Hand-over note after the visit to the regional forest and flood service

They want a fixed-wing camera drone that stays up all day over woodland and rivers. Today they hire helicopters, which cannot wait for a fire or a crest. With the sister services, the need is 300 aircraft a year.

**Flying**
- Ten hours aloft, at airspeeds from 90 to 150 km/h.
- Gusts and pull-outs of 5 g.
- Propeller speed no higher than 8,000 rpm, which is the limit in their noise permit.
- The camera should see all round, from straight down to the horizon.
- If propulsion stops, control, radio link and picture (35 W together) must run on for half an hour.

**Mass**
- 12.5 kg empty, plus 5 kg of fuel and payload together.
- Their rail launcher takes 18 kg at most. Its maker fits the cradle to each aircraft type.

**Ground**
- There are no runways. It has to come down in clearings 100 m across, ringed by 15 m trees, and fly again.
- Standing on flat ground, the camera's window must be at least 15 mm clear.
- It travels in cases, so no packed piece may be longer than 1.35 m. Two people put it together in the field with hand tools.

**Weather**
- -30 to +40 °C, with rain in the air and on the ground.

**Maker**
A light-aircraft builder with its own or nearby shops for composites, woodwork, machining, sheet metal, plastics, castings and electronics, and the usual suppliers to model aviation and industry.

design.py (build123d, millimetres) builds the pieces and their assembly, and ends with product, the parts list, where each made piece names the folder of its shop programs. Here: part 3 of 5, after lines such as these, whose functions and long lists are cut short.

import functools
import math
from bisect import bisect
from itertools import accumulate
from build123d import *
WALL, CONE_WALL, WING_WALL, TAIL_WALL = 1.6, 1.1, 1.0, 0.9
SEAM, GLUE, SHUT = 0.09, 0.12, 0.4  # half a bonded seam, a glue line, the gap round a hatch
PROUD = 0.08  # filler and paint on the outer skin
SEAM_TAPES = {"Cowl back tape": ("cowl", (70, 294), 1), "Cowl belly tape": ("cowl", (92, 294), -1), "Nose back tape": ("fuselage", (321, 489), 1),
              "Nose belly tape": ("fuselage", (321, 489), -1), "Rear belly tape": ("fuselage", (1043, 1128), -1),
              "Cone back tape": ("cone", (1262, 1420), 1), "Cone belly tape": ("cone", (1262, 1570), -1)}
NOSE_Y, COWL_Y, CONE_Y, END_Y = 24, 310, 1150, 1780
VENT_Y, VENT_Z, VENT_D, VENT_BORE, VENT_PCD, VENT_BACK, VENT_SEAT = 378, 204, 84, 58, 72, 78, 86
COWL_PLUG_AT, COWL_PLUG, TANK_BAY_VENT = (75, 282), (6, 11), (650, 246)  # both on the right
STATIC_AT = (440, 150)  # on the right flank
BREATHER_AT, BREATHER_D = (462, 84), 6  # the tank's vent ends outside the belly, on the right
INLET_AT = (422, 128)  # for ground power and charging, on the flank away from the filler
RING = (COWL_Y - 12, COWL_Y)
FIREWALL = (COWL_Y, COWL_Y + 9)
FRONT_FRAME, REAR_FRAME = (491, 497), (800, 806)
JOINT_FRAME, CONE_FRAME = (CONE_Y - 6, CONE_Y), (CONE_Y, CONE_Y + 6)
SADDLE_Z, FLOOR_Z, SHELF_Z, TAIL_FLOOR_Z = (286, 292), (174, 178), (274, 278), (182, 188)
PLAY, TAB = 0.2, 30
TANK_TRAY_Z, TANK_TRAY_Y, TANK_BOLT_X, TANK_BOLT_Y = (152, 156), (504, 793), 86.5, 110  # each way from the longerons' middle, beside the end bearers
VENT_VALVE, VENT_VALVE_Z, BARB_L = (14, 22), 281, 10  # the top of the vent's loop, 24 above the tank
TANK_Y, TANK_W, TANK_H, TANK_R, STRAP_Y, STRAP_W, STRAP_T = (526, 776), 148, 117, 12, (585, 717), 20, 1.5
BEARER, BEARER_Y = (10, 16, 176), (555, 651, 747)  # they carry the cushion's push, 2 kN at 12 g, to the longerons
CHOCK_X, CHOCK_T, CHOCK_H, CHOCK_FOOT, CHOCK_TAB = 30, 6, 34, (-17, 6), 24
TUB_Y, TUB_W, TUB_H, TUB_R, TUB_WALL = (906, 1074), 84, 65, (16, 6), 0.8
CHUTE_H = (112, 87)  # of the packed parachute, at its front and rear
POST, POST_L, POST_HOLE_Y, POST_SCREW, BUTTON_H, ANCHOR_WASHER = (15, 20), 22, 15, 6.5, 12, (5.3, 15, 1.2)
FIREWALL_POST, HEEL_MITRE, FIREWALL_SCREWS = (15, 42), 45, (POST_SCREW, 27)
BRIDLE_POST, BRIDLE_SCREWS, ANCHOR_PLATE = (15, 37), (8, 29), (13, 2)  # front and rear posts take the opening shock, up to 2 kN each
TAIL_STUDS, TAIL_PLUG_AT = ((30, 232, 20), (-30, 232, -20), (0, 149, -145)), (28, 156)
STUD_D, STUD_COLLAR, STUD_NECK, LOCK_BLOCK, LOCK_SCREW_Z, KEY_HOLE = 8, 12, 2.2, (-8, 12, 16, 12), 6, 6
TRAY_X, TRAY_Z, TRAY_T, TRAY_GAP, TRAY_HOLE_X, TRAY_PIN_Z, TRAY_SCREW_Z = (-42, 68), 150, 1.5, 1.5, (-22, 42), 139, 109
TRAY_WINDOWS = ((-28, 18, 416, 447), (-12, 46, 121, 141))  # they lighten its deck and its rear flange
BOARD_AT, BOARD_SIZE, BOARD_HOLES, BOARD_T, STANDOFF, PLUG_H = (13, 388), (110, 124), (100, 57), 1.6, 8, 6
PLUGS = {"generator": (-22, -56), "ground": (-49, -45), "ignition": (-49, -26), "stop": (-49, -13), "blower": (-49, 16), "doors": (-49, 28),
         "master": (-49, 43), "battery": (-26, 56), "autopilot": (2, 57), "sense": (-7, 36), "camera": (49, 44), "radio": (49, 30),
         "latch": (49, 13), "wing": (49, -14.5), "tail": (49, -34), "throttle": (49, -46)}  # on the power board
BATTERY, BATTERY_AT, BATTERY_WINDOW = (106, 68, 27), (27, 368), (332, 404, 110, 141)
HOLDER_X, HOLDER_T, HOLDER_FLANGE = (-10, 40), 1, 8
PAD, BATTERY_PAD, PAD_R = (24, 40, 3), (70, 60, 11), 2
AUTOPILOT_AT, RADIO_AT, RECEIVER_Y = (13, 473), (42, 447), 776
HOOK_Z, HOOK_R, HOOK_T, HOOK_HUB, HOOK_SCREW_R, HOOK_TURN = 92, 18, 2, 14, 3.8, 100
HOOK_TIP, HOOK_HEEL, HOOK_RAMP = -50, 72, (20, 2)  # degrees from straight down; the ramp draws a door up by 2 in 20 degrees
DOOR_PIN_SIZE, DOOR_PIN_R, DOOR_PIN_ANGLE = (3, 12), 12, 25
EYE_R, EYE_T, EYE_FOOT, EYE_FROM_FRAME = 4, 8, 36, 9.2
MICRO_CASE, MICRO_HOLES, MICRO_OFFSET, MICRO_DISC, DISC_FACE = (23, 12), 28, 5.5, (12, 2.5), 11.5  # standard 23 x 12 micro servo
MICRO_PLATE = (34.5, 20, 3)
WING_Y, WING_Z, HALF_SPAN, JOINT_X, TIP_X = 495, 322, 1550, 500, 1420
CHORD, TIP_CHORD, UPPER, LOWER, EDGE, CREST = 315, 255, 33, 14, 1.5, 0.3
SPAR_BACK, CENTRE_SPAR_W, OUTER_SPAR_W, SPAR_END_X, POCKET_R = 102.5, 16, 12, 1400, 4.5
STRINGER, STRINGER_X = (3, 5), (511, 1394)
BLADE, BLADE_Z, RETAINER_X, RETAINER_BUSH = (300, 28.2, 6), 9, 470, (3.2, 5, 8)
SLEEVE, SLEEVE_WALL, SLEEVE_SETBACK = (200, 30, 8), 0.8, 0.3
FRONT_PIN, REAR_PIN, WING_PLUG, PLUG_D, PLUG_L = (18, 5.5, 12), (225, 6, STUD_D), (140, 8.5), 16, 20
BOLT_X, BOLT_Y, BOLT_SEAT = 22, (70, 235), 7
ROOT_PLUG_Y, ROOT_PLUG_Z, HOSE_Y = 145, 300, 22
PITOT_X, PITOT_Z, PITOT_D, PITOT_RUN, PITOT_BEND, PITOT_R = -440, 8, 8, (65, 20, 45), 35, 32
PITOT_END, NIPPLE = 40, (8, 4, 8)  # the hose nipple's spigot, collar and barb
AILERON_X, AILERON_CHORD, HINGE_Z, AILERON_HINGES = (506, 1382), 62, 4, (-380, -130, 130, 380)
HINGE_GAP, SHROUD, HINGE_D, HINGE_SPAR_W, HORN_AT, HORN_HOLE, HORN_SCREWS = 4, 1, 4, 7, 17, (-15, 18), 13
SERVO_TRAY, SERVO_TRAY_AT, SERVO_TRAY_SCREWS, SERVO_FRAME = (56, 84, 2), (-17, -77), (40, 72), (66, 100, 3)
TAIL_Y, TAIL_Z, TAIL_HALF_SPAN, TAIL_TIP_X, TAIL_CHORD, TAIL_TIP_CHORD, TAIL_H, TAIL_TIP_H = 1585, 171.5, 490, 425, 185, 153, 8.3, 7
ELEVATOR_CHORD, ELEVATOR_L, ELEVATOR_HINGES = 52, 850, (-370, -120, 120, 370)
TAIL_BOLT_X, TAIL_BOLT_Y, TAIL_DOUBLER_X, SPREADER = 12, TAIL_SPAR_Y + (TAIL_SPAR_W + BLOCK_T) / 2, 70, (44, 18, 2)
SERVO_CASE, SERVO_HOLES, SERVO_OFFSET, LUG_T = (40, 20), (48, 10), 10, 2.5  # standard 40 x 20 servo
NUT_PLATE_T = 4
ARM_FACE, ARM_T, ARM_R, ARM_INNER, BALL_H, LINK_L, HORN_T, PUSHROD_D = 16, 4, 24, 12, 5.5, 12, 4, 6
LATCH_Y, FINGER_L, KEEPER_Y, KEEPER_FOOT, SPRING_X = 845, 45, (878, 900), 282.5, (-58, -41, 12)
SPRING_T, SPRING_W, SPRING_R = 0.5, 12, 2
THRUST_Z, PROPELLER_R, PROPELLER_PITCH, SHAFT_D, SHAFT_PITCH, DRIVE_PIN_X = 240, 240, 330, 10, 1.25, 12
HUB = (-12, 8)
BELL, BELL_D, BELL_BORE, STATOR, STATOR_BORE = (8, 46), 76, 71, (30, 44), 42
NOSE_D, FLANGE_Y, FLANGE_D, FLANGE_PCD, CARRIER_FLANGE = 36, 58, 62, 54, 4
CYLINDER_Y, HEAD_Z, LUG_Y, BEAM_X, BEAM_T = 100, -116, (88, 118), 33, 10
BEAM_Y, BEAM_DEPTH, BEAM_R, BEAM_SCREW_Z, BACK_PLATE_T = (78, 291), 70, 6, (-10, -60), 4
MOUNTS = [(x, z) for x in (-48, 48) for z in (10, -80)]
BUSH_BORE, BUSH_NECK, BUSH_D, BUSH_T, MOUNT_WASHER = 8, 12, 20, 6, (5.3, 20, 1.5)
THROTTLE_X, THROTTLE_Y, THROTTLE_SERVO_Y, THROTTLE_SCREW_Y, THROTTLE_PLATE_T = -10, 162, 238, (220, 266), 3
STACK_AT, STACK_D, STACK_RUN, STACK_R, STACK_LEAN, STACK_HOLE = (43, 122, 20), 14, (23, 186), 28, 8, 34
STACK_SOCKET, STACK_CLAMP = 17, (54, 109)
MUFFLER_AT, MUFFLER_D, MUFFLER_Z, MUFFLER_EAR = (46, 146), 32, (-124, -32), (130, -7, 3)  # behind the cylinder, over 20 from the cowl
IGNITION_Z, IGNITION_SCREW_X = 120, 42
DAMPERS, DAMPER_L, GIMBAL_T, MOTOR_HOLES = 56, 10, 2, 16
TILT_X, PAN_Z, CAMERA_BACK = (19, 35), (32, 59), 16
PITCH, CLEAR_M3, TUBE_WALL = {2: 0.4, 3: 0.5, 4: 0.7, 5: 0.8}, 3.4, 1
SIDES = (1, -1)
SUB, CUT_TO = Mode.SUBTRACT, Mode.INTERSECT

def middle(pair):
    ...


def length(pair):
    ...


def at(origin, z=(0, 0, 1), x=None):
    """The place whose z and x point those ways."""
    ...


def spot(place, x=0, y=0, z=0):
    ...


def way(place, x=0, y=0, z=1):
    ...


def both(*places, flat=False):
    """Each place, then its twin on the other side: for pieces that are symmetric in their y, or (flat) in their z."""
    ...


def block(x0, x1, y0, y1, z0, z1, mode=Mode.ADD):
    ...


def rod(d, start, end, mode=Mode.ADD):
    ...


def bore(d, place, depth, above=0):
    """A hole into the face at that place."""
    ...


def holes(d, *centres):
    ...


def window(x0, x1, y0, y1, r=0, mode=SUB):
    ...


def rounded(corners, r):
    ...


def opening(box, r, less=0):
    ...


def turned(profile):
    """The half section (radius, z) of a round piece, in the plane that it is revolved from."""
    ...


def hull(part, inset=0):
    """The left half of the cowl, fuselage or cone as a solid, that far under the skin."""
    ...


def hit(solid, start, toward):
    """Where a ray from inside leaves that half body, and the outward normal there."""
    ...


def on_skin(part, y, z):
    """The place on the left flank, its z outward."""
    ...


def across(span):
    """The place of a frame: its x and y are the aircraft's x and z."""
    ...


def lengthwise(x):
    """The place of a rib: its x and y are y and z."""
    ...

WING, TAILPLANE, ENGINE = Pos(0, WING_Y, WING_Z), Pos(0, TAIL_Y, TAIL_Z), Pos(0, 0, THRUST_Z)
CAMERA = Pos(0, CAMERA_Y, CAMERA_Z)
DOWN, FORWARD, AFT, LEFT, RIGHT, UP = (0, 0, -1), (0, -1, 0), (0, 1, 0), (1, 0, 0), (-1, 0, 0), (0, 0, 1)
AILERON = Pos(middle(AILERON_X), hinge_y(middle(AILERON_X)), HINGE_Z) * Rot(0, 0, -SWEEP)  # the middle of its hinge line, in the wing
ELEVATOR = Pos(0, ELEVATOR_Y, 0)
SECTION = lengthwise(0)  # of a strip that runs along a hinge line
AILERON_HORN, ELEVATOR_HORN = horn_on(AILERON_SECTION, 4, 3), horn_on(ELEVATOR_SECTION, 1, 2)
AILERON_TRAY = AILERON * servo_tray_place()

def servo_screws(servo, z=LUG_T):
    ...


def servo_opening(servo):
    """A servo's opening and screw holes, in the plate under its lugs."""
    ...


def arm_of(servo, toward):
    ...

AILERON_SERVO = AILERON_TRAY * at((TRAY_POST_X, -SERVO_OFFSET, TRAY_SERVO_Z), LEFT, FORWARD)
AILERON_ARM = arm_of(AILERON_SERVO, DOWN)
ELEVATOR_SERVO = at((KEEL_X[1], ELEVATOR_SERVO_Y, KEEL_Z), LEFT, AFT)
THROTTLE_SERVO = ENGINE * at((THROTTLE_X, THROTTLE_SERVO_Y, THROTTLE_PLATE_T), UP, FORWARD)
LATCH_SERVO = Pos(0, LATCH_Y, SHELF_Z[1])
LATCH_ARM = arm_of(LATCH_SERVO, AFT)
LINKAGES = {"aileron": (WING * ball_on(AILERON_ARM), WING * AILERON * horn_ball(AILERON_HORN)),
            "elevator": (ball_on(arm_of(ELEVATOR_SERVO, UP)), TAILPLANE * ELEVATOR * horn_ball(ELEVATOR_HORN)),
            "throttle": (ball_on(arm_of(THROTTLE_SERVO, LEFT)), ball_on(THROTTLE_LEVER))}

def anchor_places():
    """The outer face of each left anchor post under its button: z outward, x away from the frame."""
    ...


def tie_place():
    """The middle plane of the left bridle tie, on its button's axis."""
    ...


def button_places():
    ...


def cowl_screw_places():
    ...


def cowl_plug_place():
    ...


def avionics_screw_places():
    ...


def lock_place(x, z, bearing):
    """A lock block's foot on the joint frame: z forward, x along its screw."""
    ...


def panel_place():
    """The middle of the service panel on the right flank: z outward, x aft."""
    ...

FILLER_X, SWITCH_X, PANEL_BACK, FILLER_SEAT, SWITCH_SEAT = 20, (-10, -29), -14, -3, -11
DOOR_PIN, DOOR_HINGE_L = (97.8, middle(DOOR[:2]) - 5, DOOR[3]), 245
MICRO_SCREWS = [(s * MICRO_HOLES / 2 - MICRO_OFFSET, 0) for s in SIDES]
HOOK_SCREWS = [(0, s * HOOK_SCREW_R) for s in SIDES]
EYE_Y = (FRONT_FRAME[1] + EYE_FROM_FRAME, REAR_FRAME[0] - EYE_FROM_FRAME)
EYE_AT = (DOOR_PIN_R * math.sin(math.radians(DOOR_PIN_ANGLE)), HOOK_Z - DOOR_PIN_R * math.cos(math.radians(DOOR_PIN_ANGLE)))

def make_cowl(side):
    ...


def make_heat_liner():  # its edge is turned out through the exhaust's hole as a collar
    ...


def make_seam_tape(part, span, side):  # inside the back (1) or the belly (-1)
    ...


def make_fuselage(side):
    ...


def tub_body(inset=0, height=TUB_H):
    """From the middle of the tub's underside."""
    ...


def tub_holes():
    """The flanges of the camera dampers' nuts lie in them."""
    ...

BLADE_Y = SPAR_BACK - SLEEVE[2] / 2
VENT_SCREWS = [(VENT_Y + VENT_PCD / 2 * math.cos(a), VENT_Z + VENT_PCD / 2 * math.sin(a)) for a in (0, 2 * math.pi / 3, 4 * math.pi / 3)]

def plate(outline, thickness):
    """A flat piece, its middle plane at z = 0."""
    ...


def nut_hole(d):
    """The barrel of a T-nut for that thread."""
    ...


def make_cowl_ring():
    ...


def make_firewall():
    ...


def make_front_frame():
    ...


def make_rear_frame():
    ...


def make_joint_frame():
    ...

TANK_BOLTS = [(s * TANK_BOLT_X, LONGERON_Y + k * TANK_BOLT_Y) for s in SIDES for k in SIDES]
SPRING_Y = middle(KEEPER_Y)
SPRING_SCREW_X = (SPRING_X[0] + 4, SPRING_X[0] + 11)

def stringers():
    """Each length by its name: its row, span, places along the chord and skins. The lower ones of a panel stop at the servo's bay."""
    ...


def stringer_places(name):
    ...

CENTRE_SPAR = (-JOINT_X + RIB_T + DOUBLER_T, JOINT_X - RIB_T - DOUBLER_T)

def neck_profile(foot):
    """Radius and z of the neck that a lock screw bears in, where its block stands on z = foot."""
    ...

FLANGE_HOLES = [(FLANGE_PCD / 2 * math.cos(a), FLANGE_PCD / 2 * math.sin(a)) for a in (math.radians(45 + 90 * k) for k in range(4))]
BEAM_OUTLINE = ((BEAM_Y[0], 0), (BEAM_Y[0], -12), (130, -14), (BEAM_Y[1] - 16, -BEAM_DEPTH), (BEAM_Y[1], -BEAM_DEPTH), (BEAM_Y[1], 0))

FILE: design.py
BEAM_WINDOW = ((137, -8), (BEAM_Y[1] - 19, -59), (BEAM_Y[1] - 19, -8))  # the throttle plate's holes open into it


def beam_holes():
    """Thread, place and depth: the engine's lugs, the throttle plate, the back plate, the muffler's ear."""
    down = lambda y: at((y, 0, 0), AFT)
    return [*((4, down(y), 16) for y in LUG_Y), *((3, down(y), 6) for y in THROTTLE_SCREW_Y),
            *((5, at((BEAM_Y[1], z, 0), LEFT), 10) for z in BEAM_SCREW_Z), (4, Pos(*MUFFLER_EAR[:2], BEAM_T / 2), BEAM_T + 2)]


def make_engine_beam():
    with BuildPart() as beam:
        with BuildSketch():
            Polygon(*BEAM_OUTLINE, align=None)
            add(rounded(BEAM_WINDOW, BEAM_R), mode=SUB)
        extrude(amount=BEAM_T / 2, both=True)
        for d, place, depth in beam_holes():
            bore(d, place, depth)
            bore(d - PITCH[d], place, depth + 3)
    return beam.part


def make_back_plate():
    with BuildSketch() as outline:
        top, bottom = MOUNTS[0][1] + 11, MOUNTS[1][1] - 11
        window(-59, 59, bottom, top, 11, Mode.ADD)
        for s in SIDES:
            window(*sorted((s * 42, s * 90)), bottom + 24, top - 24, 10)
        window(-22, 22, bottom + 18, top - 18, 12)
        holes(BUSH_NECK + PLAY / 2, *MOUNTS)
        holes(5.5, *((s * BEAM_X, z) for s in SIDES for z in BEAM_SCREW_Z))
    return plate(outline.sketch, BACK_PLATE_T)


MOUNT_FOOT, MOUNT_L = (FIREWALL[0] - BEAM_Y[1] + k for k in (-BACK_PLATE_T - BUSH_T, BUSH_T))
MOUNT_PROFILE = ((2.75, 0), (BUSH_D / 2, 0), (BUSH_D / 2, MOUNT_FOOT), (BUSH_BORE / 2, MOUNT_FOOT), (BUSH_BORE / 2, MOUNT_L - 0.3),
                 (BUSH_BORE / 2 - 0.3, MOUNT_L), (2.75, MOUNT_L))


def make_mount_post():  # its stem sets the squeeze of the bushes, 1 each
    with BuildPart() as post:
        revolve(turned(MOUNT_PROFILE))
    return post.part


THROTTLE_PLATE_SERVO = Pos(THROTTLE_X, THROTTLE_SERVO_Y) * Rot(0, 0, -90)


def make_throttle_plate():
    with BuildSketch() as outline:
        window(-BEAM_X - BEAM_T / 2, BEAM_X + BEAM_T / 2, THROTTLE_SCREW_Y[0] - 6, THROTTLE_SERVO_Y + 42, 4, Mode.ADD)
        holes(3.4, *((s * BEAM_X, y) for s in SIDES for y in THROTTLE_SCREW_Y))
        holes(3, *servo_opening(THROTTLE_PLATE_SERVO))
    return plate(outline.sketch, THROTTLE_PLATE_T)


def make_nut_plate():  # takes both bolts of a servo's lug
    with BuildSketch() as outline:
        SlotCenterToCenter(SERVO_HOLES[1], 7, rotation=90)
        holes(3, *((0, s * SERVO_HOLES[1] / 2) for s in SIDES))
    return plate(outline.sketch, NUT_PLATE_T)


def make_latch_finger():
    with BuildSketch() as outline:
        with Locations(((FINGER_L + 6) / 2, 0)):
            SlotOverall(FINGER_L - 6, 12)
        holes(3.4, (ARM_INNER, 0), (ARM_R, 0))
    return plate(outline.sketch, 2)


def make_door_servo_plate():
    with BuildSketch() as outline:
        with Locations((-MICRO_OFFSET, 0)):
            RectangleRounded(*MICRO_PLATE[:2], 3)
            Rectangle(MICRO_CASE[0] + PLAY, MICRO_CASE[1] + 2 * PLAY, mode=SUB)
        holes(2, *MICRO_SCREWS)
    return plate(outline.sketch, MICRO_PLATE[2])


def make_door_hook():  # its finger runs round the servo's axis, so the doors cannot turn it
    polar = lambda r, degrees: Vector(r, 0).rotate(Axis.Z, degrees)
    inner, (ramp, lift) = DOOR_PIN_R + DOOR_PIN_SIZE[0] / 2 + 0.1, HOOK_RAMP
    root = DOOR_PIN_ANGLE + 6
    with BuildSketch() as outline:
        with BuildLine():
            ThreePointArc(polar(HOOK_R, HOOK_TIP), (HOOK_R, 0), polar(HOOK_R, HOOK_HEEL))
            Polyline(polar(HOOK_R, HOOK_HEEL), (0, 0), polar(HOOK_HUB / 2, root))
            ThreePointArc(polar(HOOK_HUB / 2, root), polar((inner + HOOK_HUB / 2) / 2, root + 12), polar(inner, root))
            finger = ThreePointArc(polar(inner, root), (inner, 0), polar(inner, HOOK_TIP + ramp))
            TangentArc(finger @ 1, polar(inner + lift, HOOK_TIP), tangent=finger % 1)
            Line(polar(inner + lift, HOOK_TIP), polar(HOOK_R, HOOK_TIP))
        make_face()
        Circle(HOOK_HUB / 2)
        holes(2.2, *HOOK_SCREWS)
    return plate(outline.sketch, HOOK_T)


# ================================================================ Bent sheet
def bent_strip(corners, t, r):
    """The section of a strip t thick, from the corners of its middle line, with bends of inside radius r."""
    with BuildSketch() as section:
        with BuildLine():
            FilletPolyline(*corners, radius=r + t / 2)
        trace(line_width=t)
    return section.sketch


TRAY_FRONT = FIREWALL[1] + TRAY_GAP
TRAY_SECTION = ((TRAY_FRONT + TRAY_T / 2, TRAY_PIN_Z - 8), (TRAY_FRONT + TRAY_T / 2, TRAY_Z + TRAY_T / 2),
                (FRONT_FRAME[1] + TRAY_T / 2, TRAY_Z + TRAY_T / 2), (FRONT_FRAME[1] + TRAY_T / 2, TRAY_SCREW_Z - 8))
STANDOFFS = [(BOARD_AT[0] + a * BOARD_HOLES[0] / 2, BOARD_AT[1] + b * BOARD_HOLES[1]) for a in SIDES for b in (-1, 0, 1)]


def make_avionics_tray():
    with BuildPart() as tray:
        extrude(Plane.YZ.offset(TRAY_X[0]) * bent_strip(TRAY_SECTION, TRAY_T, TRAY_T), amount=length(TRAY_X), dir=LEFT)
        with BuildSketch(Plane.XY.offset(TRAY_Z)):
            with Locations(*STANDOFFS):
                Circle(2.1)
            with Locations((BATTERY_AT[0] - (BATTERY[0] + STRAP_T) / 2, BATTERY_AT[1])):
                Rectangle(3, STRAP_W + 2)
            window(*TRAY_WINDOWS[0], 6)
        extrude(amount=TRAY_T, mode=SUB)
        extrude(Plane.XZ.offset(-FRONT_FRAME[1]) * opening(TRAY_WINDOWS[1], 6), amount=TRAY_T, dir=AFT, mode=SUB)
        for x in TRAY_HOLE_X:
            bore(7, at((x, TRAY_FRONT, TRAY_PIN_Z), FORWARD), TRAY_T)
            bore(4.5, at((x, FRONT_FRAME[1], TRAY_SCREW_Z), FORWARD), TRAY_T)
    return tray.part


HOLDER_WEB, HOLDER_DEPTH = BATTERY[1] / 2 + 0.5 + HOLDER_T / 2, BATTERY_PAD[2] + BATTERY[2] + STRAP_T + HOLDER_T / 2
HOLDER_HALF = ((HOLDER_WEB, -HOLDER_DEPTH), (HOLDER_WEB, -HOLDER_T / 2), (HOLDER_WEB + HOLDER_FLANGE, -HOLDER_T / 2))
HOLDER_SECTION = (*((-y, z) for y, z in HOLDER_HALF[::-1]), *HOLDER_HALF)


def make_battery_holder():
    """A hat section under the tray; the battery slides in from the service panel."""
    with BuildPart() as holder:
        extrude(Plane.YZ.offset(HOLDER_X[0]) * bent_strip(HOLDER_SECTION, HOLDER_T, HOLDER_T), amount=length(HOLDER_X), dir=LEFT)
    return holder.part


ARM_W, CRADLE_W = 28, 26
ARM_SECTION = ((-14, PAN_Z[0] - GIMBAL_T / 2), (TILT_X[1] + GIMBAL_T / 2, PAN_Z[0] - GIMBAL_T / 2), (TILT_X[1] + GIMBAL_T / 2, -13))
CRADLE_SECTION = ((-14, CAMERA_BACK + GIMBAL_T / 2), (TILT_X[0] - GIMBAL_T / 2, CAMERA_BACK + GIMBAL_T / 2), (TILT_X[0] - GIMBAL_T / 2, -9))
MOTOR_PAIR = (MOTOR_HOLES / 2, -MOTOR_HOLES / 2)


def make_gimbal_bracket(section, width):
    """An angle with two screws and a hole for the leads in each leg."""
    with BuildPart() as bracket:
        extrude(Plane.XZ * bent_strip(section, GIMBAL_T, GIMBAL_T), amount=width / 2, both=True)
        for leg in (at((0, 0, section[0][1]), UP, LEFT), at((section[2][0], 0, 0), LEFT, UP)):
            bore(7, leg, GIMBAL_T, GIMBAL_T)
            for y in MOTOR_PAIR:
                bore(3.4, leg * Pos(0, y), GIMBAL_T, GIMBAL_T)
    return bracket.part


def make_gimbal_plate():
    with BuildSketch() as outline:
        RectangleRounded(DAMPERS + 14, DAMPERS + 14, 7)
        with GridLocations(DAMPERS, DAMPERS, 2, 2):
            Circle(1.7, mode=SUB)
        holes(3.4, *((0, y) for y in MOTOR_PAIR))
        holes(7, (0, 0))
        window(0, DAMPERS, -2, 2)  # the camera's lead slips in sideways
    return plate(outline.sketch, GIMBAL_T)


SPRING_SECTION = ((SPRING_X[0], SPRING_T / 2), (SPRING_X[1], SPRING_T / 2), (SPRING_X[2], KEEPER_FOOT - SHELF_Z[1] - SPRING_T / 2))

def make_hatch_spring():
    with BuildPart() as spring:
        extrude(Plane.XZ * bent_strip(SPRING_SECTION, SPRING_T, SPRING_R), amount=SPRING_W / 2, both=True)
        with Locations(*((x, 0) for x in SPRING_SCREW_X)):
            Hole(1.6)
    return spring.part


def make_pad(size):
    with BuildSketch() as outline:
        RectangleRounded(*size[:2], PAD_R)
    return plate(outline.sketch, size[2])


def make_power_board():
    with BuildPart() as board:
        with BuildSketch():
            Rectangle(*BOARD_SIZE)
            with GridLocations(*BOARD_HOLES, 2, 3):
                Circle(1.6, mode=SUB)
        extrude(amount=BOARD_T)
    return board.part


# ================================================================ Bought parts, to their catalogue sizes
def make_screw(d, shank, head_d, head_h, socket=0, dome=0):
    """Its origin under the head; a dome narrows the head to that diameter."""
    top = ((head_d / 2, head_h * 0.2), (head_d * 0.42, head_h * 0.62), (dome / 2, head_h)) if dome else ((head_d / 2, head_h * 0.9), (head_d * 0.45, head_h))
    with BuildPart() as screw:
        revolve(turned(((0, -shank), (d * 0.38, -shank), (d / 2, d * 0.12 - shank), (d / 2, 0), (head_d / 2, 0), *top, (0, head_h))))
        with BuildSketch(Plane.XY.offset(head_h)):
            RegularPolygon(socket / 2, 6, major_radius=False)
        extrude(amount=-head_h * 0.55, mode=SUB)
    return screw.part


def make_cap_screw(d, shank):
    return make_screw(d, shank, {2: 3.8, 3: 5.5, 4: 7, 5: 8.5}[d], d, {2: 1.5, 3: 2.5, 4: 3, 5: 4}[d])


def make_button_screw(d, shank):
    return make_screw(d, shank, 1.9 * d, 0.55 * d, {3: 2, 4: 2.5, 5: 3}[d], 0.85 * d)


def make_tapping_screw(d, shank):
    with BuildPart() as screw:
        revolve(turned(((0, -shank), (d * 0.1, -shank), (d / 2, d * 0.8 - shank), (d / 2, 0), (d * 0.95, 0), (d * 0.95, d * 0.48), (d * 0.62, d * 0.83), (0, d * 0.83))))
        with BuildSketch(Plane.XY.offset(d * 0.83)):
            Rectangle(d, d * 0.2)
            Rectangle(d * 0.2, d)
        extrude(amount=-d * 0.4, mode=SUB)
    return screw.part


def make_lock_screw():
    """Its origin at its point."""
    with BuildPart() as screw:
        revolve(turned(((0, 0), (0.6, 0), (2.5, 1.9), (2.5, 8), (0, 8))))
        with BuildSketch(Plane.XY.offset(8)):
            RegularPolygon(1.25, 6, major_radius=False)
        extrude(amount=-3, mode=SUB)
    return screw.part


LOCK_POINT = STUD_NECK + 0.5  # from the stud's axis; the screw has 0.5 left to draw


def make_pull_stud():
    r = STUD_D / 2
    with BuildPart() as stud:
        revolve(turned(((0, -8), (2, -8), (2.5, -7.4), (2.5, 0), (STUD_COLLAR / 2, 0), (STUD_COLLAR / 2, 3), (r, 4.5),
                        *neck_profile(length(JOINT_FRAME)), (r, 16.5), (r - 1, 18), (0, 18))))
        with BuildSketch(Plane.XY.offset(18)):
            RegularPolygon(1.5, 6, major_radius=False)
        extrude(amount=-3, mode=SUB)
    return stud.part


def make_ring(inside, outside, height):
    with BuildPart() as ring:
        with BuildSketch():
            Circle(outside / 2)
            Circle(inside / 2, mode=SUB)
        extrude(amount=height)
    return ring.part


def make_nut(d, flats, height, collar=0):
    with BuildPart() as nut:
        with BuildSketch():
            RegularPolygon(flats / 2, 6, major_radius=False)
        extrude(amount=height)
        if collar:
            rod(flats * 0.92, (0, 0, height), (0, 0, height + collar))
        Hole(d / 2)
    return nut.part


def make_dowel(d, run):
    with BuildPart() as dowel:
        rod(d, (0, 0, 0), (0, 0, run))
        chamfer(dowel.edges().filter_by(GeomType.CIRCLE), d / 10)
    return dowel.part


def make_t_nut(d, barrel=5.5):
    with BuildPart() as nut:
        revolve(turned(((d / 2, -barrel), (nut_hole(d) / 2, -barrel), (nut_hole(d) / 2, 0), (d * 1.7, 0), (d * 1.7, 1.2), (d / 2, 1.2))))
    return nut.part


def make_bobbin(d, height, thread, studs):
    """A rubber mount from z = 0 up, with a stud of that length at each end, or a tapped hole where it is negative."""
    with BuildPart() as bobbin:
        rod(d, (0, 0, 0), (0, 0, height))
        for z, s, stud in zip((0, height), (-1, 1), studs):
            rod(thread, (0, 0, z), (0, 0, z + s * stud), Mode.ADD if stud > 0 else SUB)
    return bobbin.part


def make_grommet(inside, outside, depth, flange):
    with BuildPart() as grommet:
        r, rim = outside / 2, outside / 2 + 2
        revolve(turned(((inside / 2, -depth), (r, -depth), (r, 0), (rim, 0), (rim, flange), (inside / 2, flange))))
    return grommet.part


def make_hose_union():
    with BuildPart() as union:
        revolve(turned(((0.7, -16), (1.4, -16), (1.4, -6), (3, -6), (3, 0), (5, 0), (5, 2), (1.4, 2), (1.4, 10), (0.7, 10))))
    return union.part


def make_mount_bush():
    """As squeezed; its origin on the plate."""
    neck = BACK_PLATE_T / 2 - 0.1
    with BuildPart() as bush:
        revolve(turned(((BUSH_BORE / 2, -neck), (BUSH_NECK / 2, -neck), (BUSH_NECK / 2, 0), (BUSH_D / 2, 0), (BUSH_D / 2, BUSH_T), (BUSH_BORE / 2, BUSH_T))))
    return bush.part


def make_pitot_nipple():
    """Its origin at the end of the tube that takes its spigot."""
    (spigot, collar, barb), r = NIPPLE, PITOT_D / 2 - TUBE_WALL - 0.03
    with BuildPart() as nipple:
        revolve(turned(((0.8, -spigot), (r - 0.6, -spigot), (r, 1.5 - spigot), (r, 0), (PITOT_D / 2 + 0.05, 0), (PITOT_D / 2 + 0.05, collar), (1.3, collar),
                        (1.3, collar + barb - 3), (1.6, collar + barb - 3), (1.2, collar + barb), (0.8, collar + barb))))
    return nipple.part


def make_static_port():
    with BuildPart() as port:
        revolve(turned(((0.5, -10), (1.4, -10), (1.4, -3), (2, -3), (2, 0), (4, 0), (3.6, 0.6), (0.5, 0.6))))
    return port.part


def make_cowl_plug():
    shank, head = (d / 2 for d in COWL_PLUG)
    with BuildPart() as cap:
        revolve(turned(((0, -4), (shank - 0.5, -4), (shank - 0.03, -3), (shank - 0.03, 0), (head, 0), (head - 0.3, 0.6), (head / 2, 1.2), (0, 1.4))))
    return cap.part


def make_power_inlet():
    """With its cap on."""
    with BuildPart() as inlet:
        revolve(turned(((0, -14), (3, -14), (3, -9), (4, -9), (4, 0), (6, 0), (6, 3), (5, 4), (0, 4))))
    return inlet.part


def make_vent_valve():
    """It stands on z = 0 with its inlet down and its outlet toward -x; its foot faces aft."""
    (d, height), outlet = VENT_VALVE, VENT_VALVE[1] - 6
    with BuildPart() as valve:
        rod(d, (0, 0, 0), (0, 0, height))
        block(-10, 10, d / 2 - 1.5, d / 2 + 1, 0, height)
        for size, mode in ((4, Mode.ADD), (2.5, SUB)):
            rod(size, (0, 0, -BARB_L), (0, 0, outlet), mode)
            rod(size, (1.5, 0, outlet), (-d / 2 - BARB_L, 0, outlet), mode)
    return valve.part


def make_breather():
    """Its origin under its flange; its spout stands clear of the skin."""
    r = BREATHER_D / 2
    with BuildPart() as breather:
        revolve(turned(((1.25, -4 - BARB_L), (2, -4 - BARB_L), (2, -4), (r, -4), (r, 0), (r + 2, 0), (r + 2, 1.5), (2.2, 3), (2.2, 14), (1.25, 14))))
    return breather.part


def make_door_servo():
    """Its origin on the output axis, on top of the lugs."""
    with BuildPart() as case:
        with Locations((-MICRO_OFFSET, 0, -8.5)):
            Box(*MICRO_CASE, 22.6)
        fillet(case.edges().filter_by(Axis.Z), 1)
        with BuildSketch():
            with Locations((-MICRO_OFFSET, 0)):
                RectangleRounded(MICRO_HOLES + 4.5, MICRO_CASE[1] - 1, 1)
            holes(2.2, *MICRO_SCREWS)
        extrude(amount=-LUG_T)
        rod(11, (0, 0, 0), (0, 0, 7))
        rod(4.9, (0, 0, 0), (0, 0, 7), SUB)
    return case.part


def make_door_servo_disc():
    with BuildPart() as output:
        rod(4.8, (0, 0, 0.05), (0, 0, DISC_FACE))
        with BuildSketch(Plane.XY.offset(DISC_FACE)):
            Circle(MICRO_DISC[0] / 2)
            holes(2, *HOOK_SCREWS)
        extrude(amount=-MICRO_DISC[1])
    return output.part


def make_cable_clip():
    with BuildPart() as clip:
        with BuildSketch(Plane.XZ):
            window(-14, 14, 0, 14.5, mode=Mode.ADD)
            window(-12.8, 12.8, 1.2, 13.3)
            window(10.5, 14, 11, 15)
        extrude(amount=6, both=True)
    return clip.part


def make_servo():
    """Its origin on the output axis, under the lugs."""
    with BuildPart() as case:
        with Locations((-SERVO_OFFSET, 0, -8)):
            Box(*SERVO_CASE, 36)
        fillet(case.edges().filter_by(Axis.Z), 1.5)
        with BuildSketch():
            with Locations((-SERVO_OFFSET, 0)):
                RectangleRounded(55, 18.5, 2)
                with GridLocations(*SERVO_HOLES, 2, 2):
                    Circle(1.7, mode=SUB)
        extrude(amount=LUG_T)
        rod(13, (0, 0, 10), (0, 0, 11.5))
        rod(6.1, (0, 0, 4), (0, 0, 12), SUB)
    return case.part


def make_arm(shaft_from):
    """A servo's or the throttle's shaft, with its lever."""
    with BuildPart() as arm:
        rod(6, (0, 0, shaft_from), (0, 0, ARM_FACE))
        with BuildSketch(Plane.XY.offset(ARM_FACE)):
            Circle(5.5)
            with Locations((ARM_R / 2, 0)):
                SlotCenterToCenter(ARM_R, 7.5)
            holes(3, (ARM_INNER, 0), (ARM_R, 0))
        extrude(amount=-ARM_T)
    return arm.part


def make_link_ball():
    with BuildPart() as ball:
        with BuildSketch():
            RegularPolygon(2.5, 6, major_radius=False)
        extrude(amount=1.8)
        rod(3, (0, 0, -ARM_T), (0, 0, BALL_H))
        with Locations((0, 0, BALL_H)):
            Sphere(3)
    return ball.part


def make_link_socket():
    """Its origin at the ball's centre, its shank along x."""
    with BuildPart() as socket:
        Cylinder(4.75, 4.4)
        block(0, LINK_L, -2.5, 2.5, -2.2, 2.2)
        rod(3, (LINK_L, 0, 0), (LINK_L + 7, 0, 0))
        Sphere(3.04, mode=SUB)
    return socket.part


def make_horn():
    with BuildPart() as horn:
        with BuildSketch():
            RectangleRounded(18, HORN_SCREWS + 6, 3)
            holes(2.4, *((0, s * HORN_SCREWS / 2) for s in SIDES))
        extrude(amount=2)
        with BuildSketch(Plane.XZ):
            with BuildLine():
                Polyline((9, 2), (HORN_HOLE[0] + 2.5, HORN_HOLE[1] + 3.1), (HORN_HOLE[0] - 3.5, HORN_HOLE[1] - 1.9), (-8, 2), close=True)
            make_face()
            with Locations(HORN_HOLE):
                Circle(4)
                Circle(1.5, mode=SUB)
        extrude(amount=HORN_T / 2, both=True)
    return horn.part


def make_hinge_point(fixed):
    """Its pin along z; the moving half's shank along x, the fixed half's the other way."""
    with BuildPart() as half:
        if fixed:
            Cylinder(2.4, 4.6)
            block(-HINGE_GAP, 0, -2, 2, -2.3, 2.3)
            block(-2.6, 3, -3, 3, -1.05, 1.05, SUB)
            Cylinder(0.75, 4.6)
            rod(HINGE_D - 0.1, (-HINGE_GAP, 0, 0), (-17, 0, 0))
        else:
            Cylinder(2.3, 2)
            block(0, 3, -1.4, 1.4, -1, 1)
            Cylinder(0.8, 2, mode=SUB)
            rod(HINGE_D - 0.1, (3, 0, 0), (20, 0, 0))
    return half.part


def make_door_hinge(fixed):
    """A piano hinge along z; its y is up, and the skin lies toward -x."""
    pitch, toward = DOOR_HINGE_L / 7, 1 if fixed else -1
    skin = lambda z: hit(hull("fuselage"), (0, DOOR_PIN[1], DOOR_PIN[2] + z), LEFT)[0].X - DOOR_PIN[0] + GLUE + PROUD * (not fixed)
    near, far = (skin(toward * 2.9), toward * 2.9), (skin(toward * 13), toward * 13)
    with BuildPart() as half:
        with BuildSketch():
            with BuildLine():
                Polyline(near, far, (far[0] + 1.2, far[1]), (near[0] + 1.2, near[1]), close=True)
            make_face()
        extrude(amount=DOOR_HINGE_L / 2, both=True)
        for k in range(0 if fixed else 1, 7, 2):
            z = [-DOOR_HINGE_L / 2 + pitch * (k + end) for end in (0.003 * (k > 0), 1 - 0.003 * (k < 6))]
            rod(5, (0, 0, z[0]), (0, 0, z[1]))
            block(near[0] + 0.1, -1.2, *sorted((toward * 1, toward * 3.2)), *z)
        rod(2 if fixed else 2.06, (0, 0, -DOOR_HINGE_L / 2), (0, 0, DOOR_HINGE_L / 2), Mode.ADD if fixed else SUB)
    return half.part


def make_connector(plug):
    """Its mating face at z = 0, its body below."""
    with BuildPart() as connector:
        rod(PLUG_D, (0, 0, -PLUG_L), (0, 0, 0))
        if plug:
            rod(10, (0, 0, 0), (0, 0, 8))
        else:
            rod(10, (0, 0, -9), (0, 0, 0), SUB)
    return connector.part


def make_engine():
    """A single-cylinder four-stroke, inverted, its origin on the crankshaft's axis."""
    with BuildPart() as engine:
        for d, y0, y1 in ((NOSE_D, 24, FLANGE_Y), (FLANGE_D, FLANGE_Y, FLANGE_Y + 7), (52, FLANGE_Y + 7, 136)):
            rod(d, (0, y0, 0), (0, y1, 0))
        block(-BEAM_X - 6, BEAM_X + 6, LUG_Y[0] - 8, LUG_Y[1] + 8, 0, 6)
        rod(44, (0, CYLINDER_Y, 0), (0, CYLINDER_Y, HEAD_Z))
        with Locations(*((0, CYLINDER_Y, -38 - 6 * k) for k in range(11))):
            Cylinder(31, 2)
        with BuildSketch(Plane.XY.offset(HEAD_Z)):
            with Locations((0, CYLINDER_Y)):
                RectangleRounded(58, 60, 8)
        extrude(amount=12, both=True)
        block(-17, 17, FLANGE_Y + 7, 84, -36, -18)
        for s in SIDES:
            block(s * 11 - 8, s * 11 + 8, 74, 116, HEAD_Z - 25, HEAD_Z - 12)  # rocker cover
            rod(7, (s * 10, 69, -36), (s * 11, 74, HEAD_Z))  # pushrod tube
        rod(14, (-29, CYLINDER_Y, HEAD_Z), (-54, CYLINDER_Y, HEAD_Z))  # plug and cap
        rod(14, (THROTTLE_X, 130, HEAD_Z), (THROTTLE_X, THROTTLE_Y + 7, HEAD_Z))  # intake pipe
        rod(13, (THROTTLE_X, THROTTLE_Y, HEAD_Z), (THROTTLE_X, THROTTLE_Y, -20))
        block(THROTTLE_X - 14, THROTTLE_X + 14, 136, THROTTLE_Y + 16, -22, 12)  # carburettor
        rod(24, (THROTTLE_X, THROTTLE_Y, -6), (THROTTLE_X, THROTTLE_Y + 34, -6))
        rod(16, (THROTTLE_X, THROTTLE_Y + 8, -6), (THROTTLE_X, THROTTLE_Y + 34, -6), SUB)
        rod(6.1, (THROTTLE_X, THROTTLE_Y, 0), (THROTTLE_X, THROTTLE_Y, 12), SUB)
        rod(17.06, (0, 24, 0), (0, 90, 0), SUB)
        rod(10, (29, CYLINDER_Y, HEAD_Z), (12, CYLINDER_Y, HEAD_Z), SUB)  # exhaust port
        for s in SIDES:
            rod(4, (29, CYLINDER_Y + s * 14, HEAD_Z), (19, CYLINDER_Y + s * 14, HEAD_Z), SUB)
            for y in LUG_Y:
                rod(4.5, (s * BEAM_X, y, 0), (s * BEAM_X, y, 6), SUB)
        for x, z in FLANGE_HOLES:
            rod(3, (x, FLANGE_Y, z), (x, FLANGE_Y + 7, z), SUB)
    return engine.part


def make_crankshaft():
    with BuildPart() as shaft:
        for d, y0, y1 in ((SHAFT_D, -36, BELL[0] + 4), (35, BELL[0] + 4, 23.9), (17, 23.9, 89.9)):
            rod(d, (0, y0, 0), (0, y1, 0))
        for s in SIDES:
            rod(4, (s * DRIVE_PIN_X, BELL[0] + 4, 0), (s * DRIVE_PIN_X, 0, 0))
    return shaft.part


def pipe(d, corners, mode=Mode.ADD):
    with BuildLine(mode=Mode.PRIVATE) as path:
        FilletPolyline(*corners, radius=8)
    add(Solid.sweep(Face(Wire.make_circle(d / 2, Plane(corners[0], z_dir=Vector(corners[1]) - Vector(corners[0])))), path.wire()), mode=mode)


def make_muffler():
    """Header, can and outlet pipe, which ends in a slit socket; an ear stays it to the engine's beam."""
    (x, y), (start, outlet_y, z), (ear_y, ear_z, ear_t), beam = MUFFLER_AT, STACK_AT, MUFFLER_EAR, BEAM_X + BEAM_T / 2
    header = ((29, CYLINDER_Y, HEAD_Z), (x, CYLINDER_Y, HEAD_Z), (x, CYLINDER_Y, HEAD_Z + 22), (x, y, HEAD_Z + 22))
    outlet, mouth = ((x, y, MUFFLER_Z[1] - 4), (x, y, z), (start - 5, outlet_y, z)), start + STACK_SOCKET
    with BuildPart() as muffler:
        block(29, 33, CYLINDER_Y - 19, CYLINDER_Y + 19, HEAD_Z - 9, HEAD_Z + 9)
        pipe(13, header)
        rod(MUFFLER_D, (x, y, MUFFLER_Z[0]), (x, y, MUFFLER_Z[1]))
        pipe(12.5, outlet)
        rod(STACK_D + 4, (start - 13, outlet_y, z), (mouth, outlet_y, z))
        block(mouth - 12, mouth, STACK_CLAMP[1] - 4.5, outlet_y - 6, z - 6, z + 5)
        block(beam, beam + ear_t, ear_y - 6, y + 2, ear_z - 5.5, ear_z + 5.5)
        rod(MUFFLER_D - 2, (x, y, MUFFLER_Z[0] + 1), (x, y, MUFFLER_Z[1] - 1), SUB)
        pipe(11, header, SUB)
        pipe(10.5, outlet, SUB)
        rod(STACK_D - 2, (start - 11.5, outlet_y, z), (start, outlet_y, z), SUB)
        rod(STACK_D + 0.04, (start, outlet_y, z), (mouth, outlet_y, z), SUB)
        block(mouth - 13, mouth, STACK_CLAMP[1] - 5, outlet_y, z - 0.5, z + 0.5, SUB)
        rod(4.5, (*STACK_CLAMP, z), (*STACK_CLAMP, z + 5), SUB)
        rod(4, (*STACK_CLAMP, z - 6), (*STACK_CLAMP, z), SUB)
        rod(4.5, (beam, ear_y, ear_z), (beam + ear_t, ear_y, ear_z), SUB)
        for s in SIDES:
            rod(4.5, (29, CYLINDER_Y + s * 14, HEAD_Z), (33, CYLINDER_Y + s * 14, HEAD_Z), SUB)
    return muffler.part


def make_propeller():
    """Two blades along z; it turns clockwise as seen from behind."""
    rows = ((15, 22, 12), (40, 31, 9.5), (65, 36, 7.5), (90, 40, 6), (115, 40, 5.2), (140, 39, 4.5), (165, 37, 3.9), (190, 33, 3.3), (215, 29, 2.7),
            (PROPELLER_R, 22, 2))
    with BuildPart() as blade:
        for r, chord, thick in rows:
            with BuildSketch(Plane.XY.offset(r)):
                with Locations((0, middle(HUB))):
                    Ellipse(chord / 2, thick / 2, rotation=min(math.degrees(math.atan(PROPELLER_PITCH / (2 * math.pi * r))), 12 + r / 5))
        loft()
    with BuildPart() as propeller:
        add(Solid.make_cylinder(20, length(HUB), Plane((0, HUB[0], 0), LEFT, AFT)))
        add(blade.part)
        add(blade.part.rotate(Axis.Y, 180))
        rod(SHAFT_D + 0.1, (0, HUB[0], 0), (0, HUB[1], 0), SUB)
        for s in SIDES:
            rod(4.2, (s * DRIVE_PIN_X, HUB[1], 0), (s * DRIVE_PIN_X, -1, 0), SUB)
    return propeller.part


def make_case(width, depth, height, r=3):
    """A module, a cell pack or a pack of cloth, standing on z = 0."""
    with BuildPart() as case:
        with BuildSketch():
            RectangleRounded(width, depth, r)
        extrude(amount=height)
        fillet(case.edges().group_by(Axis.Z)[-1], r * 0.8)
    return case.part


def make_ignition_box():
    with BuildPart() as box:
        add(make_case(70, 42, 26))
        with BuildSketch():
            SlotCenterToCenter(2 * IGNITION_SCREW_X, 12)
            holes(3.4, *((s * IGNITION_SCREW_X, 0) for s in SIDES))
        extrude(amount=4.5)
    return box.part


TANK_Z = TANK_TRAY_Z[1] + TANK_H / 2
NIPPLES = ((-9, TANK_Z + 14), (0, TANK_Z + 28), (9, TANK_Z + 14))  # feed, vent, fill


def make_tank():
    """Its origin at its middle. The vent's riser ends under the middle of its roof."""
    with BuildPart() as tank:
        with BuildPart(mode=Mode.PRIVATE) as room:
            Box(TANK_W - 3, length(TANK_Y) - 3, TANK_H - 3)
            fillet(room.edges(), TANK_R - 1.5)
        Box(TANK_W, length(TANK_Y), TANK_H)
        fillet(tank.edges(), TANK_R)
        face = -length(TANK_Y) / 2
        rod(34, (0, face + 10, 19), (0, face - 9, 19))
        add(room.part, mode=SUB)
        for x, z in NIPPLES:
            rod(4, (x, face, z - TANK_Z), (x, face - 19, z - TANK_Z))
            rod(2.5, (x, face + 5, z - TANK_Z), (x, face - 19, z - TANK_Z), SUB)
        vent, roof = NIPPLES[1][1] - TANK_Z, TANK_H / 2 - 4
        riser = ((0, face, vent), (0, face + 20, vent), (0, face + 50, roof - 1), (0, 0, roof - 1))
        pipe(4, riser)
        pipe(2.5, riser, SUB)
    return tank.part


def make_strap(width, height, top_r, bottom_r):
    """A loop of webbing round a bundle that stands on y = 0."""
    with BuildPart() as strap:
        with BuildSketch() as loop:
            window(-width / 2 - STRAP_T, width / 2 + STRAP_T, -STRAP_T, height + STRAP_T, mode=Mode.ADD)
            fillet(loop.vertices().group_by(Axis.Y)[-1], top_r + STRAP_T)
            fillet(loop.vertices().group_by(Axis.Y)[0], bottom_r + STRAP_T)
            offset(amount=-STRAP_T, kind=Kind.INTERSECTION, mode=SUB)
        extrude(amount=STRAP_W / 2, both=True)
    return strap.part


CUSHION, CUSHION_Y = (140, 268, 66), 648


def make_cushion():
    with BuildPart() as pack:
        add(make_case(*CUSHION, 30))
        for y in STRAP_Y:
            block(-80, 80, y - CUSHION_Y - STRAP_W, y - CUSHION_Y + STRAP_W, 0, STRAP_T, SUB)
        for y in BEARER_Y:
            block(-80, 80, y - CUSHION_Y - BEARER[0] / 2 - 1, y - CUSHION_Y + BEARER[0] / 2 + 1, 0, BEARER[1], SUB)
    return pack.part


def make_parachute():
    """Packed to the tub, under the slope of the hatch."""
    with BuildPart() as pack:
        add(tub_body(TUB_WALL + 1, CHUTE_H[0] + 20).moved(Pos(0, 0, -1)))
        with BuildSketch(Plane.XY):
            RectangleRounded(TUB_W + 4, length(TUB_Y) + 4, TUB_R[0] + 2)
        extrude(amount=CHUTE_H[0] + 20, mode=CUT_TO)
        split(bisect_by=Plane((0, 0, middle(CHUTE_H)), z_dir=(0, -length(CHUTE_H) / length(TUB_Y), 1)), keep=Keep.BOTTOM)
        fillet(pack.faces().sort_by(Axis.Z)[-1].edges(), TUB_R[0] - 1)
        for d, place, _ in tub_holes():
            bore(d, place, 0, above=1)
    return pack.part


BLOWER_OUTLET, BLOWER_WAY = (-VENT_BACK + 17, VENT_Y + 45, VENT_Z - 20), Vector(0, 1, -0.65).normalized()


def make_blower():
    """Its inlet against the vent."""
    face = -VENT_BACK
    with BuildPart() as blower:
        rod(VENT_PCD + 8, (face, VENT_Y, VENT_Z), (face + 5, VENT_Y, VENT_Z))
        rod(64, (face, VENT_Y, VENT_Z), (face + 29, VENT_Y, VENT_Z))
        rod(20, Vector(BLOWER_OUTLET) - BLOWER_WAY * 40, BLOWER_OUTLET)
        rod(54, (face, VENT_Y, VENT_Z), (face + 26, VENT_Y, VENT_Z), SUB)
        rod(16, Vector(BLOWER_OUTLET) - BLOWER_WAY * 40, BLOWER_OUTLET, SUB)
        rod(28, (face + 5, VENT_Y, VENT_Z), (face + 27, VENT_Y, VENT_Z))
        for y, z in VENT_SCREWS:
            rod(3, (face, y, z), (face + 5, y, z), SUB)
    return blower.part


def make_filler():
    with BuildPart() as filler:
        revolve(turned(((0, -32), (2, -32), (2, -22), (6, -22), (6, 0), (14.5, 0), (14.5, 8), (12, 11), (0, 11))))
    return filler.part


def make_switch():
    with BuildPart() as switch:
        block(-6.5, 6.5, -4, 4, -13, -3)
        block(-5, 5, -0.4, 0.4, -18.1, -13)
        rod(6, (0, 0, -3), (0, 0, 5))
        rod(3, (0, 0, 5), (0, 0, 14.7))
    return switch.part


def make_motor_half(d, height, turning, total):
    """A gimbal motor's half, from its mounting face at z = 0; the rotor's hollow shaft reaches into the stator."""
    with BuildPart() as half:
        rod(d, (0, 0, 0), (0, 0, height))
        rod(10 if turning else 10.06, (0, 0, height if turning else 2), (0, 0, total - 2.05 if turning else height), Mode.ADD if turning else SUB)
        rod(7, (0, 0, 0), (0, 0, total), SUB)
        for y in MOTOR_PAIR:
            rod(3, (0, y, 0), (0, y, 5), SUB)
    return half.part


def make_camera():
    """It looks along its z."""
    with BuildPart() as camera:
        with BuildSketch(Plane.XY.offset(-CAMERA_BACK)):
            RectangleRounded(28, 28, 2)
        extrude(amount=28)
        rod(20, (0, 0, 12), (0, 0, 30))
        rod(15, (0, 0, 29), (0, 0, 30), SUB)
        for y in MOTOR_PAIR:
            rod(3, (0, y, -CAMERA_BACK), (0, y, 5 - CAMERA_BACK), SUB)
    return camera.part


def make_tail_light():
    with BuildPart() as lamp:
        rod(22, (0, 0, 0), (0, 0, 13))
        fillet(lamp.edges().group_by(Axis.Z)[-1], 6)
        rod(10, (0, 0, -10), (0, 0, 0))
    return lamp.part


# ================================================================ The aircraft
def copies(name, *numbers):
    return [f"{name}-{n}" for n in numbers]


def every(name, count):
    return copies(name, *range(1, count + 1))


def four(name, k):
    """The k-th set of four copies."""
    return copies(name, *range(4 * k + 1, 4 * k + 5))


def joined(how, first, *others):
    return [[first, other, how] for other in others]


def put(names, direction=None, travel=40):
    step = {"put": [names] if isinstance(names, str) else list(names)}
    return step if direction is None else {**step, "from": list(direction), "travel": travel}


def put_along(names, places, travel=30):
    """Each copy along its own z."""
    return [put(name, way(place), travel) for name, place in zip(names, places)]


def put_by(name, *moves):
    return {"put": [name], "path": [list(move) for move in moves]}


def group(name, *steps):
    return {"group": name, "steps": list(steps)}


def thread(male, d, start, end, pitch=None):
    return {"male": male, "d": d, "pitch": pitch or PITCH[d], "from": list(start), "to": list(end)}


def made(material, finish, *names):
    return {name: {"folder": name.lower().replace(" ", "_"), "material": material, **({"finish": finish} if finish else {})} for name in names}


def bought(what, material, finish, grams, *threads, **more):
    return {"bought": what, "material": material, "finish": finish, "grams": grams, **({"threads": list(threads)} if threads else {}), **more}


def hinge(name, on, moves, place, axis=None, **more):
    return {"name": name, "type": "hinge", "on": on, "moves": moves, "at": list(place.position), "axis": list(axis or way(place)), **more}


def lead(d, finish, *corners, body="airframe"):
    """A cable along those corners, each rounded to four diameters where the legs leave room."""
    corners = [Vector(c) for c in corners]
    legs = [b - a for a, b in zip(corners, corners[1:])]
    room = [leg.length * (0.95 if k in (0, len(legs) - 1) else 0.49) for k, leg in enumerate(legs)]
    stops = [(corners[0], legs[0])]
    for k, corner in enumerate(corners[1:-1]):
        reach = min(max(4 * d * math.tan(math.radians(legs[k].get_angle(legs[k + 1])) / 2), 2 * d), room[k], room[k + 1])
        stops += [(corner - legs[k].normalized() * reach, legs[k]), (corner + legs[k + 1].normalized() * reach, legs[k + 1])]
    return {"d": d, "finish": finish, "through": [[body, list(point), list(leg.normalized())] for point, leg in [*stops, (corners[-1], legs[-1])]]}


def plug(name, top, dx=0, dy=0):
    """From a plug on the power board, straight up to that height."""
    x, y = BOARD_AT[0] + PLUGS[name][0] + dx, BOARD_AT[1] + PLUGS[name][1] + dy
    return (x, y, TRAY_Z + STANDOFF + BOARD_T + PLUG_H), (x, y, top)


def flipped(corners, side):
    return [(side * x, y, z) for x, y, z in corners]


if __name__ == "__main__":
    here = Location()
    on_shaft = lambda y: ENGINE * at((0, y, 0), FORWARD, LEFT)
    ribs = lambda frame, *xs: [frame * lengthwise(s * x) for s in SIDES for x in xs]

    anchors, buttons, bridle_ties = both(*anchor_places()), both(*button_places()), both(tie_place())
    firewall_posts, bridle_posts, anchor_posts = (anchors[k::3] for k in range(3))
    seats = lambda posts, grip, depth: [p * at((-POST_HOLE_Y - grip, 0, -depth), RIGHT, UP) for p in posts]
    backing_plates = seats(firewall_posts, length(FIREWALL) + length(RING), FIREWALL_SCREWS[0])
    heel_washers, anchor_washers = seats(firewall_posts, length(FIREWALL), FIREWALL_SCREWS[1]), seats(anchor_posts, length(FRONT_FRAME), POST_SCREW)
    anchor_plate = (REAR_FRAME[0] - ANCHOR_PLATE[1], REAR_FRAME[0])
    mounts = [at((x, FIREWALL[0], THRUST_Z + z), FORWARD) for x, z in MOUNTS]
    bushes = [at((x, y, THRUST_Z + z), toward) for y, toward in ((BEAM_Y[1] + BACK_PLATE_T, AFT), (BEAM_Y[1], FORWARD)) for x, z in MOUNTS]
    muffler_screws = [ENGINE * at(p, LEFT) for p in (*((33, CYLINDER_Y + s * 14, HEAD_Z) for s in SIDES), (BEAM_X + BEAM_T / 2 + MUFFLER_EAR[2], *MUFFLER_EAR[:2]))]
    locks = [lock_place(*stud) for stud in TAIL_STUDS]
    wing_locks = both(WING * at((CENTRE_SPAR[1], *REAR_PIN[:2]), RIGHT, DOWN))
    lock_screws = [p * at((LOCK_POINT, 0, LOCK_SCREW_Z), LEFT) for p in (*locks, *wing_locks)]
    inlet, static_port = on_skin("fuselage", *INLET_AT), both(on_skin("fuselage", *STATIC_AT))[1]
    breather = both(on_skin("fuselage", *BREATHER_AT))[1]
    vent_valve = Pos(0, FRONT_FRAME[0] - VENT_VALVE[0] / 2 - 1, VENT_VALVE_Z)
    rivet_nuts = [p * at((0, 0, -WALL - GLUE - 3 * PROUD), DOWN) for p in avionics_screw_places()]
    strips_in = {name: [WING * p * Pos(0, -STRINGER[1] / 2) for p in stringer_places(name)] for name in stringers()}
    strips_in.update({name: both(*places, flat=True) for name, places in strips_in.items() if name != "Centre stringer"})
    tub = Pos(0, middle(TUB_Y), FLOOR_Z[1])
    wing_bolts = [WING * Pos(s * BOLT_X, y, BOLT_SEAT) for s in SIDES for y in BOLT_Y]
    tail_bolts = [TAILPLANE * at((s * TAIL_BOLT_X, TAIL_BOLT_Y, -TAIL_H - PROUD), DOWN) for s in SIDES]
    large_nuts = [*(at((x, FIREWALL[1], THRUST_Z + z), AFT) for x, z in MOUNTS), *(at((p.position.X, p.position.Y, SADDLE_Z[0]), DOWN) for p in wing_bolts),
                  *(at((x, CONE_FRAME[1], z), AFT) for x, z, _ in TAIL_STUDS)]
    small_nuts = [*(at((x, FRONT_FRAME[0], TRAY_SCREW_Z), FORWARD) for x in TRAY_HOLE_X), *(Pos(p.position.X, p.position.Y, TAIL_FLOOR_Z[1]) for p in tail_bolts)]
    tray_top = TRAY_Z + TRAY_T
    pads = [*(Pos(AUTOPILOT_AT[0] + s * 20, AUTOPILOT_AT[1], tray_top) for s in SIDES), Pos(0, RECEIVER_Y, SADDLE_Z[1])]
    radio_seat = at((*RADIO_AT, TRAY_Z), DOWN, LEFT)
    chocks = [at((s * CHOCK_X, y, TANK_TRAY_Z[1]), (k, 0, 0), (0, k, 0)) for y, k in zip(TANK_Y, SIDES) for s in SIDES]
    filler = panel_place() * Pos(FILLER_X, 0, FILLER_SEAT)
    dampers = [CAMERA * Pos(a * DAMPERS / 2, b * DAMPERS / 2, PAN_Z[1] + GIMBAL_T) for a in SIDES for b in SIDES]
    gimbal_faces = [CAMERA * p for p in (Pos(0, 0, PAN_Z[1] + GIMBAL_T), at((0, 0, PAN_Z[0] - GIMBAL_T), DOWN, LEFT), at((TILT_X[1] + GIMBAL_T, 0, 0), LEFT, UP),
                                         at((TILT_X[0] - GIMBAL_T, 0, 0), RIGHT, UP), Pos(0, 0, CAMERA_BACK + GIMBAL_T))]
    gimbal_screws = [*(face * Pos(0, y) for face in gimbal_faces for y in MOTOR_PAIR), *(p * at((0, 0, -GIMBAL_T), DOWN) for p in dampers)]
    switches = [panel_place() * Pos(x, 0, SWITCH_SEAT) * Rot(0, 0, 90) for x in SWITCH_X]  # master, engine stop
    door_hinges = both(at(DOOR_PIN, FORWARD, LEFT), flat=True)
    door_pins = [at((s * EYE_AT[0], y - k * EYE_T / 2, EYE_AT[1]), (0, k, 0)) for s in SIDES for y, k in zip(EYE_Y, (-1, 1))]
    tank_bolts = [at((x, y, TANK_TRAY_Z[0]), DOWN) for x, y in TANK_BOLTS]

    ailerons = both(WING * AILERON * SECTION, flat=True)
    elevator = TAILPLANE * ELEVATOR * SECTION

    hinge_points = [*(p * Pos(0, 0, z) for p in ailerons for z in AILERON_HINGES), *(elevator * Pos(0, 0, z) for z in ELEVATOR_HINGES)]
    horns = [*both(WING * AILERON * AILERON_HORN), TAILPLANE * ELEVATOR * ELEVATOR_HORN]
    horn_screws = [p * Pos(0, s * HORN_SCREWS / 2, 2) for p in horns for s in SIDES]
    trays = both(WING * AILERON_TRAY)
    tray_screws = [p * at((a * SERVO_TRAY_SCREWS[0] / 2, b * SERVO_TRAY_SCREWS[1] / 2, -SERVO_TRAY[2]), DOWN) for p in trays for a in SIDES for b in SIDES]
    # Left aileron, right aileron, elevator, throttle, latch
    servos = [*both(WING * AILERON_SERVO), ELEVATOR_SERVO, THROTTLE_SERVO, LATCH_SERVO]
    arms = [*both(WING * AILERON_ARM), arm_of(ELEVATOR_SERVO, UP), arm_of(THROTTLE_SERVO, LEFT), LATCH_ARM]
    lug_screws, lug_bolts = ([p for k in ks for p in servo_screws(servos[k])] for ks in ((0, 1), (2, 4)))
    spring_screws = [Pos(x, SPRING_Y, SHELF_Z[1] + SPRING_T) for x in SPRING_SCREW_X]
    under = lambda places, grip: [p * at((0, 0, -grip), DOWN, LEFT) for p in places]
    balls = [*both(*LINKAGES["aileron"]), *LINKAGES["elevator"], *LINKAGES["throttle"]]
    centres = [spot(p, z=BALL_H) for p in balls]
    sockets = [at(centres[k], way(balls[k]), centres[k ^ 1] - centres[k]) for k in range(8)]
    pushrods = [at((a + b) / 2, b - a) for a, b in zip(centres[::2], centres[1::2])]
    joint = lambda y, z, toward, x=JOINT_X: both(WING * at((x, y, z), toward, AFT))
    tail_joint, root_joint = (TAIL_PLUG_AT[0], CONE_Y, TAIL_PLUG_AT[1]), (0, WING_Y + ROOT_PLUG_Y, ROOT_PLUG_Z)
    behind_spar = lambda x, y=SPAR_BACK, z=0: WING * at((x, y, z), AFT, RIGHT)
    on_spar = lambda x, y, z=0, toward=1: WING * at((x, y, z), (0, -toward, 0), (toward, 0, 0))
    sleeves = both(*(on_spar(JOINT_X + k * (SLEEVE_SETBACK + SLEEVE[0] / 2), BLADE_Y, BLADE_Z, k) for k in (-1, 1)), flat=True)
    retainers = [WING * at((s * RETAINER_X, BLADE_Y, -LOWER), DOWN) for s in SIDES]

    small_screw, sheet_screw, wood_screw = make_button_screw(3, 6), make_tapping_screw(2.9, 9.5), make_tapping_screw(2.9, 13)
    long_screw, lock_nut = make_button_screw(3, 12), make_nut(3, 5.5, 2.4, 1.6)
    pin, short_t_nut, micro_screw = make_dowel(4, 16), make_t_nut(3, 2.8), make_cap_screw(2, 5)
    many = lambda piece, places: [place * piece for place in places]

    assembly = Compound(children=[
        here * make_fuselage(1),  # Fuselage left-1
        here * make_fuselage(-1),  # Fuselage right-1
        here * make_cowl(1),  # Cowl left-1
        here * make_cowl(-1),  # Cowl right-1
        here * make_heat_liner(),  # Heat liner-1
        cowl_plug_place() * make_cowl_plug(),  # Cowl plug-1
        here * make_seam_tape(*SEAM_TAPES["Cowl back tape"]),  # Cowl back tape-1
        here * make_seam_tape(*SEAM_TAPES["Cowl belly tape"]),  # Cowl belly tape-1
        here * make_seam_tape(*SEAM_TAPES["Nose back tape"]),  # Nose back tape-1
        here * make_seam_tape(*SEAM_TAPES["Nose belly tape"]),  # Nose belly tape-1
        here * make_seam_tape(*SEAM_TAPES["Rear belly tape"]),  # Rear belly tape-1
        here * make_seam_tape(*SEAM_TAPES["Cone back tape"]),  # Cone back tape-1
        here * make_seam_tape(*SEAM_TAPES["Cone belly tape"]),  # Cone belly tape-1
        *many(wood_screw, [p * Pos(0, 0, PROUD / 2) for p in both(*cowl_screw_places())]),  # Cowl screw
        across(RING) * make_cowl_ring(),  # Cowl ring-1
        across(FIREWALL) * make_firewall(),  # Firewall-1
        across(FRONT_FRAME) * make_front_frame(),  # Front frame-1
        across(REAR_FRAME) * make_rear_frame(),  # Rear frame-1
        across(JOINT_FRAME) * make_joint_frame(),  # Joint frame-1
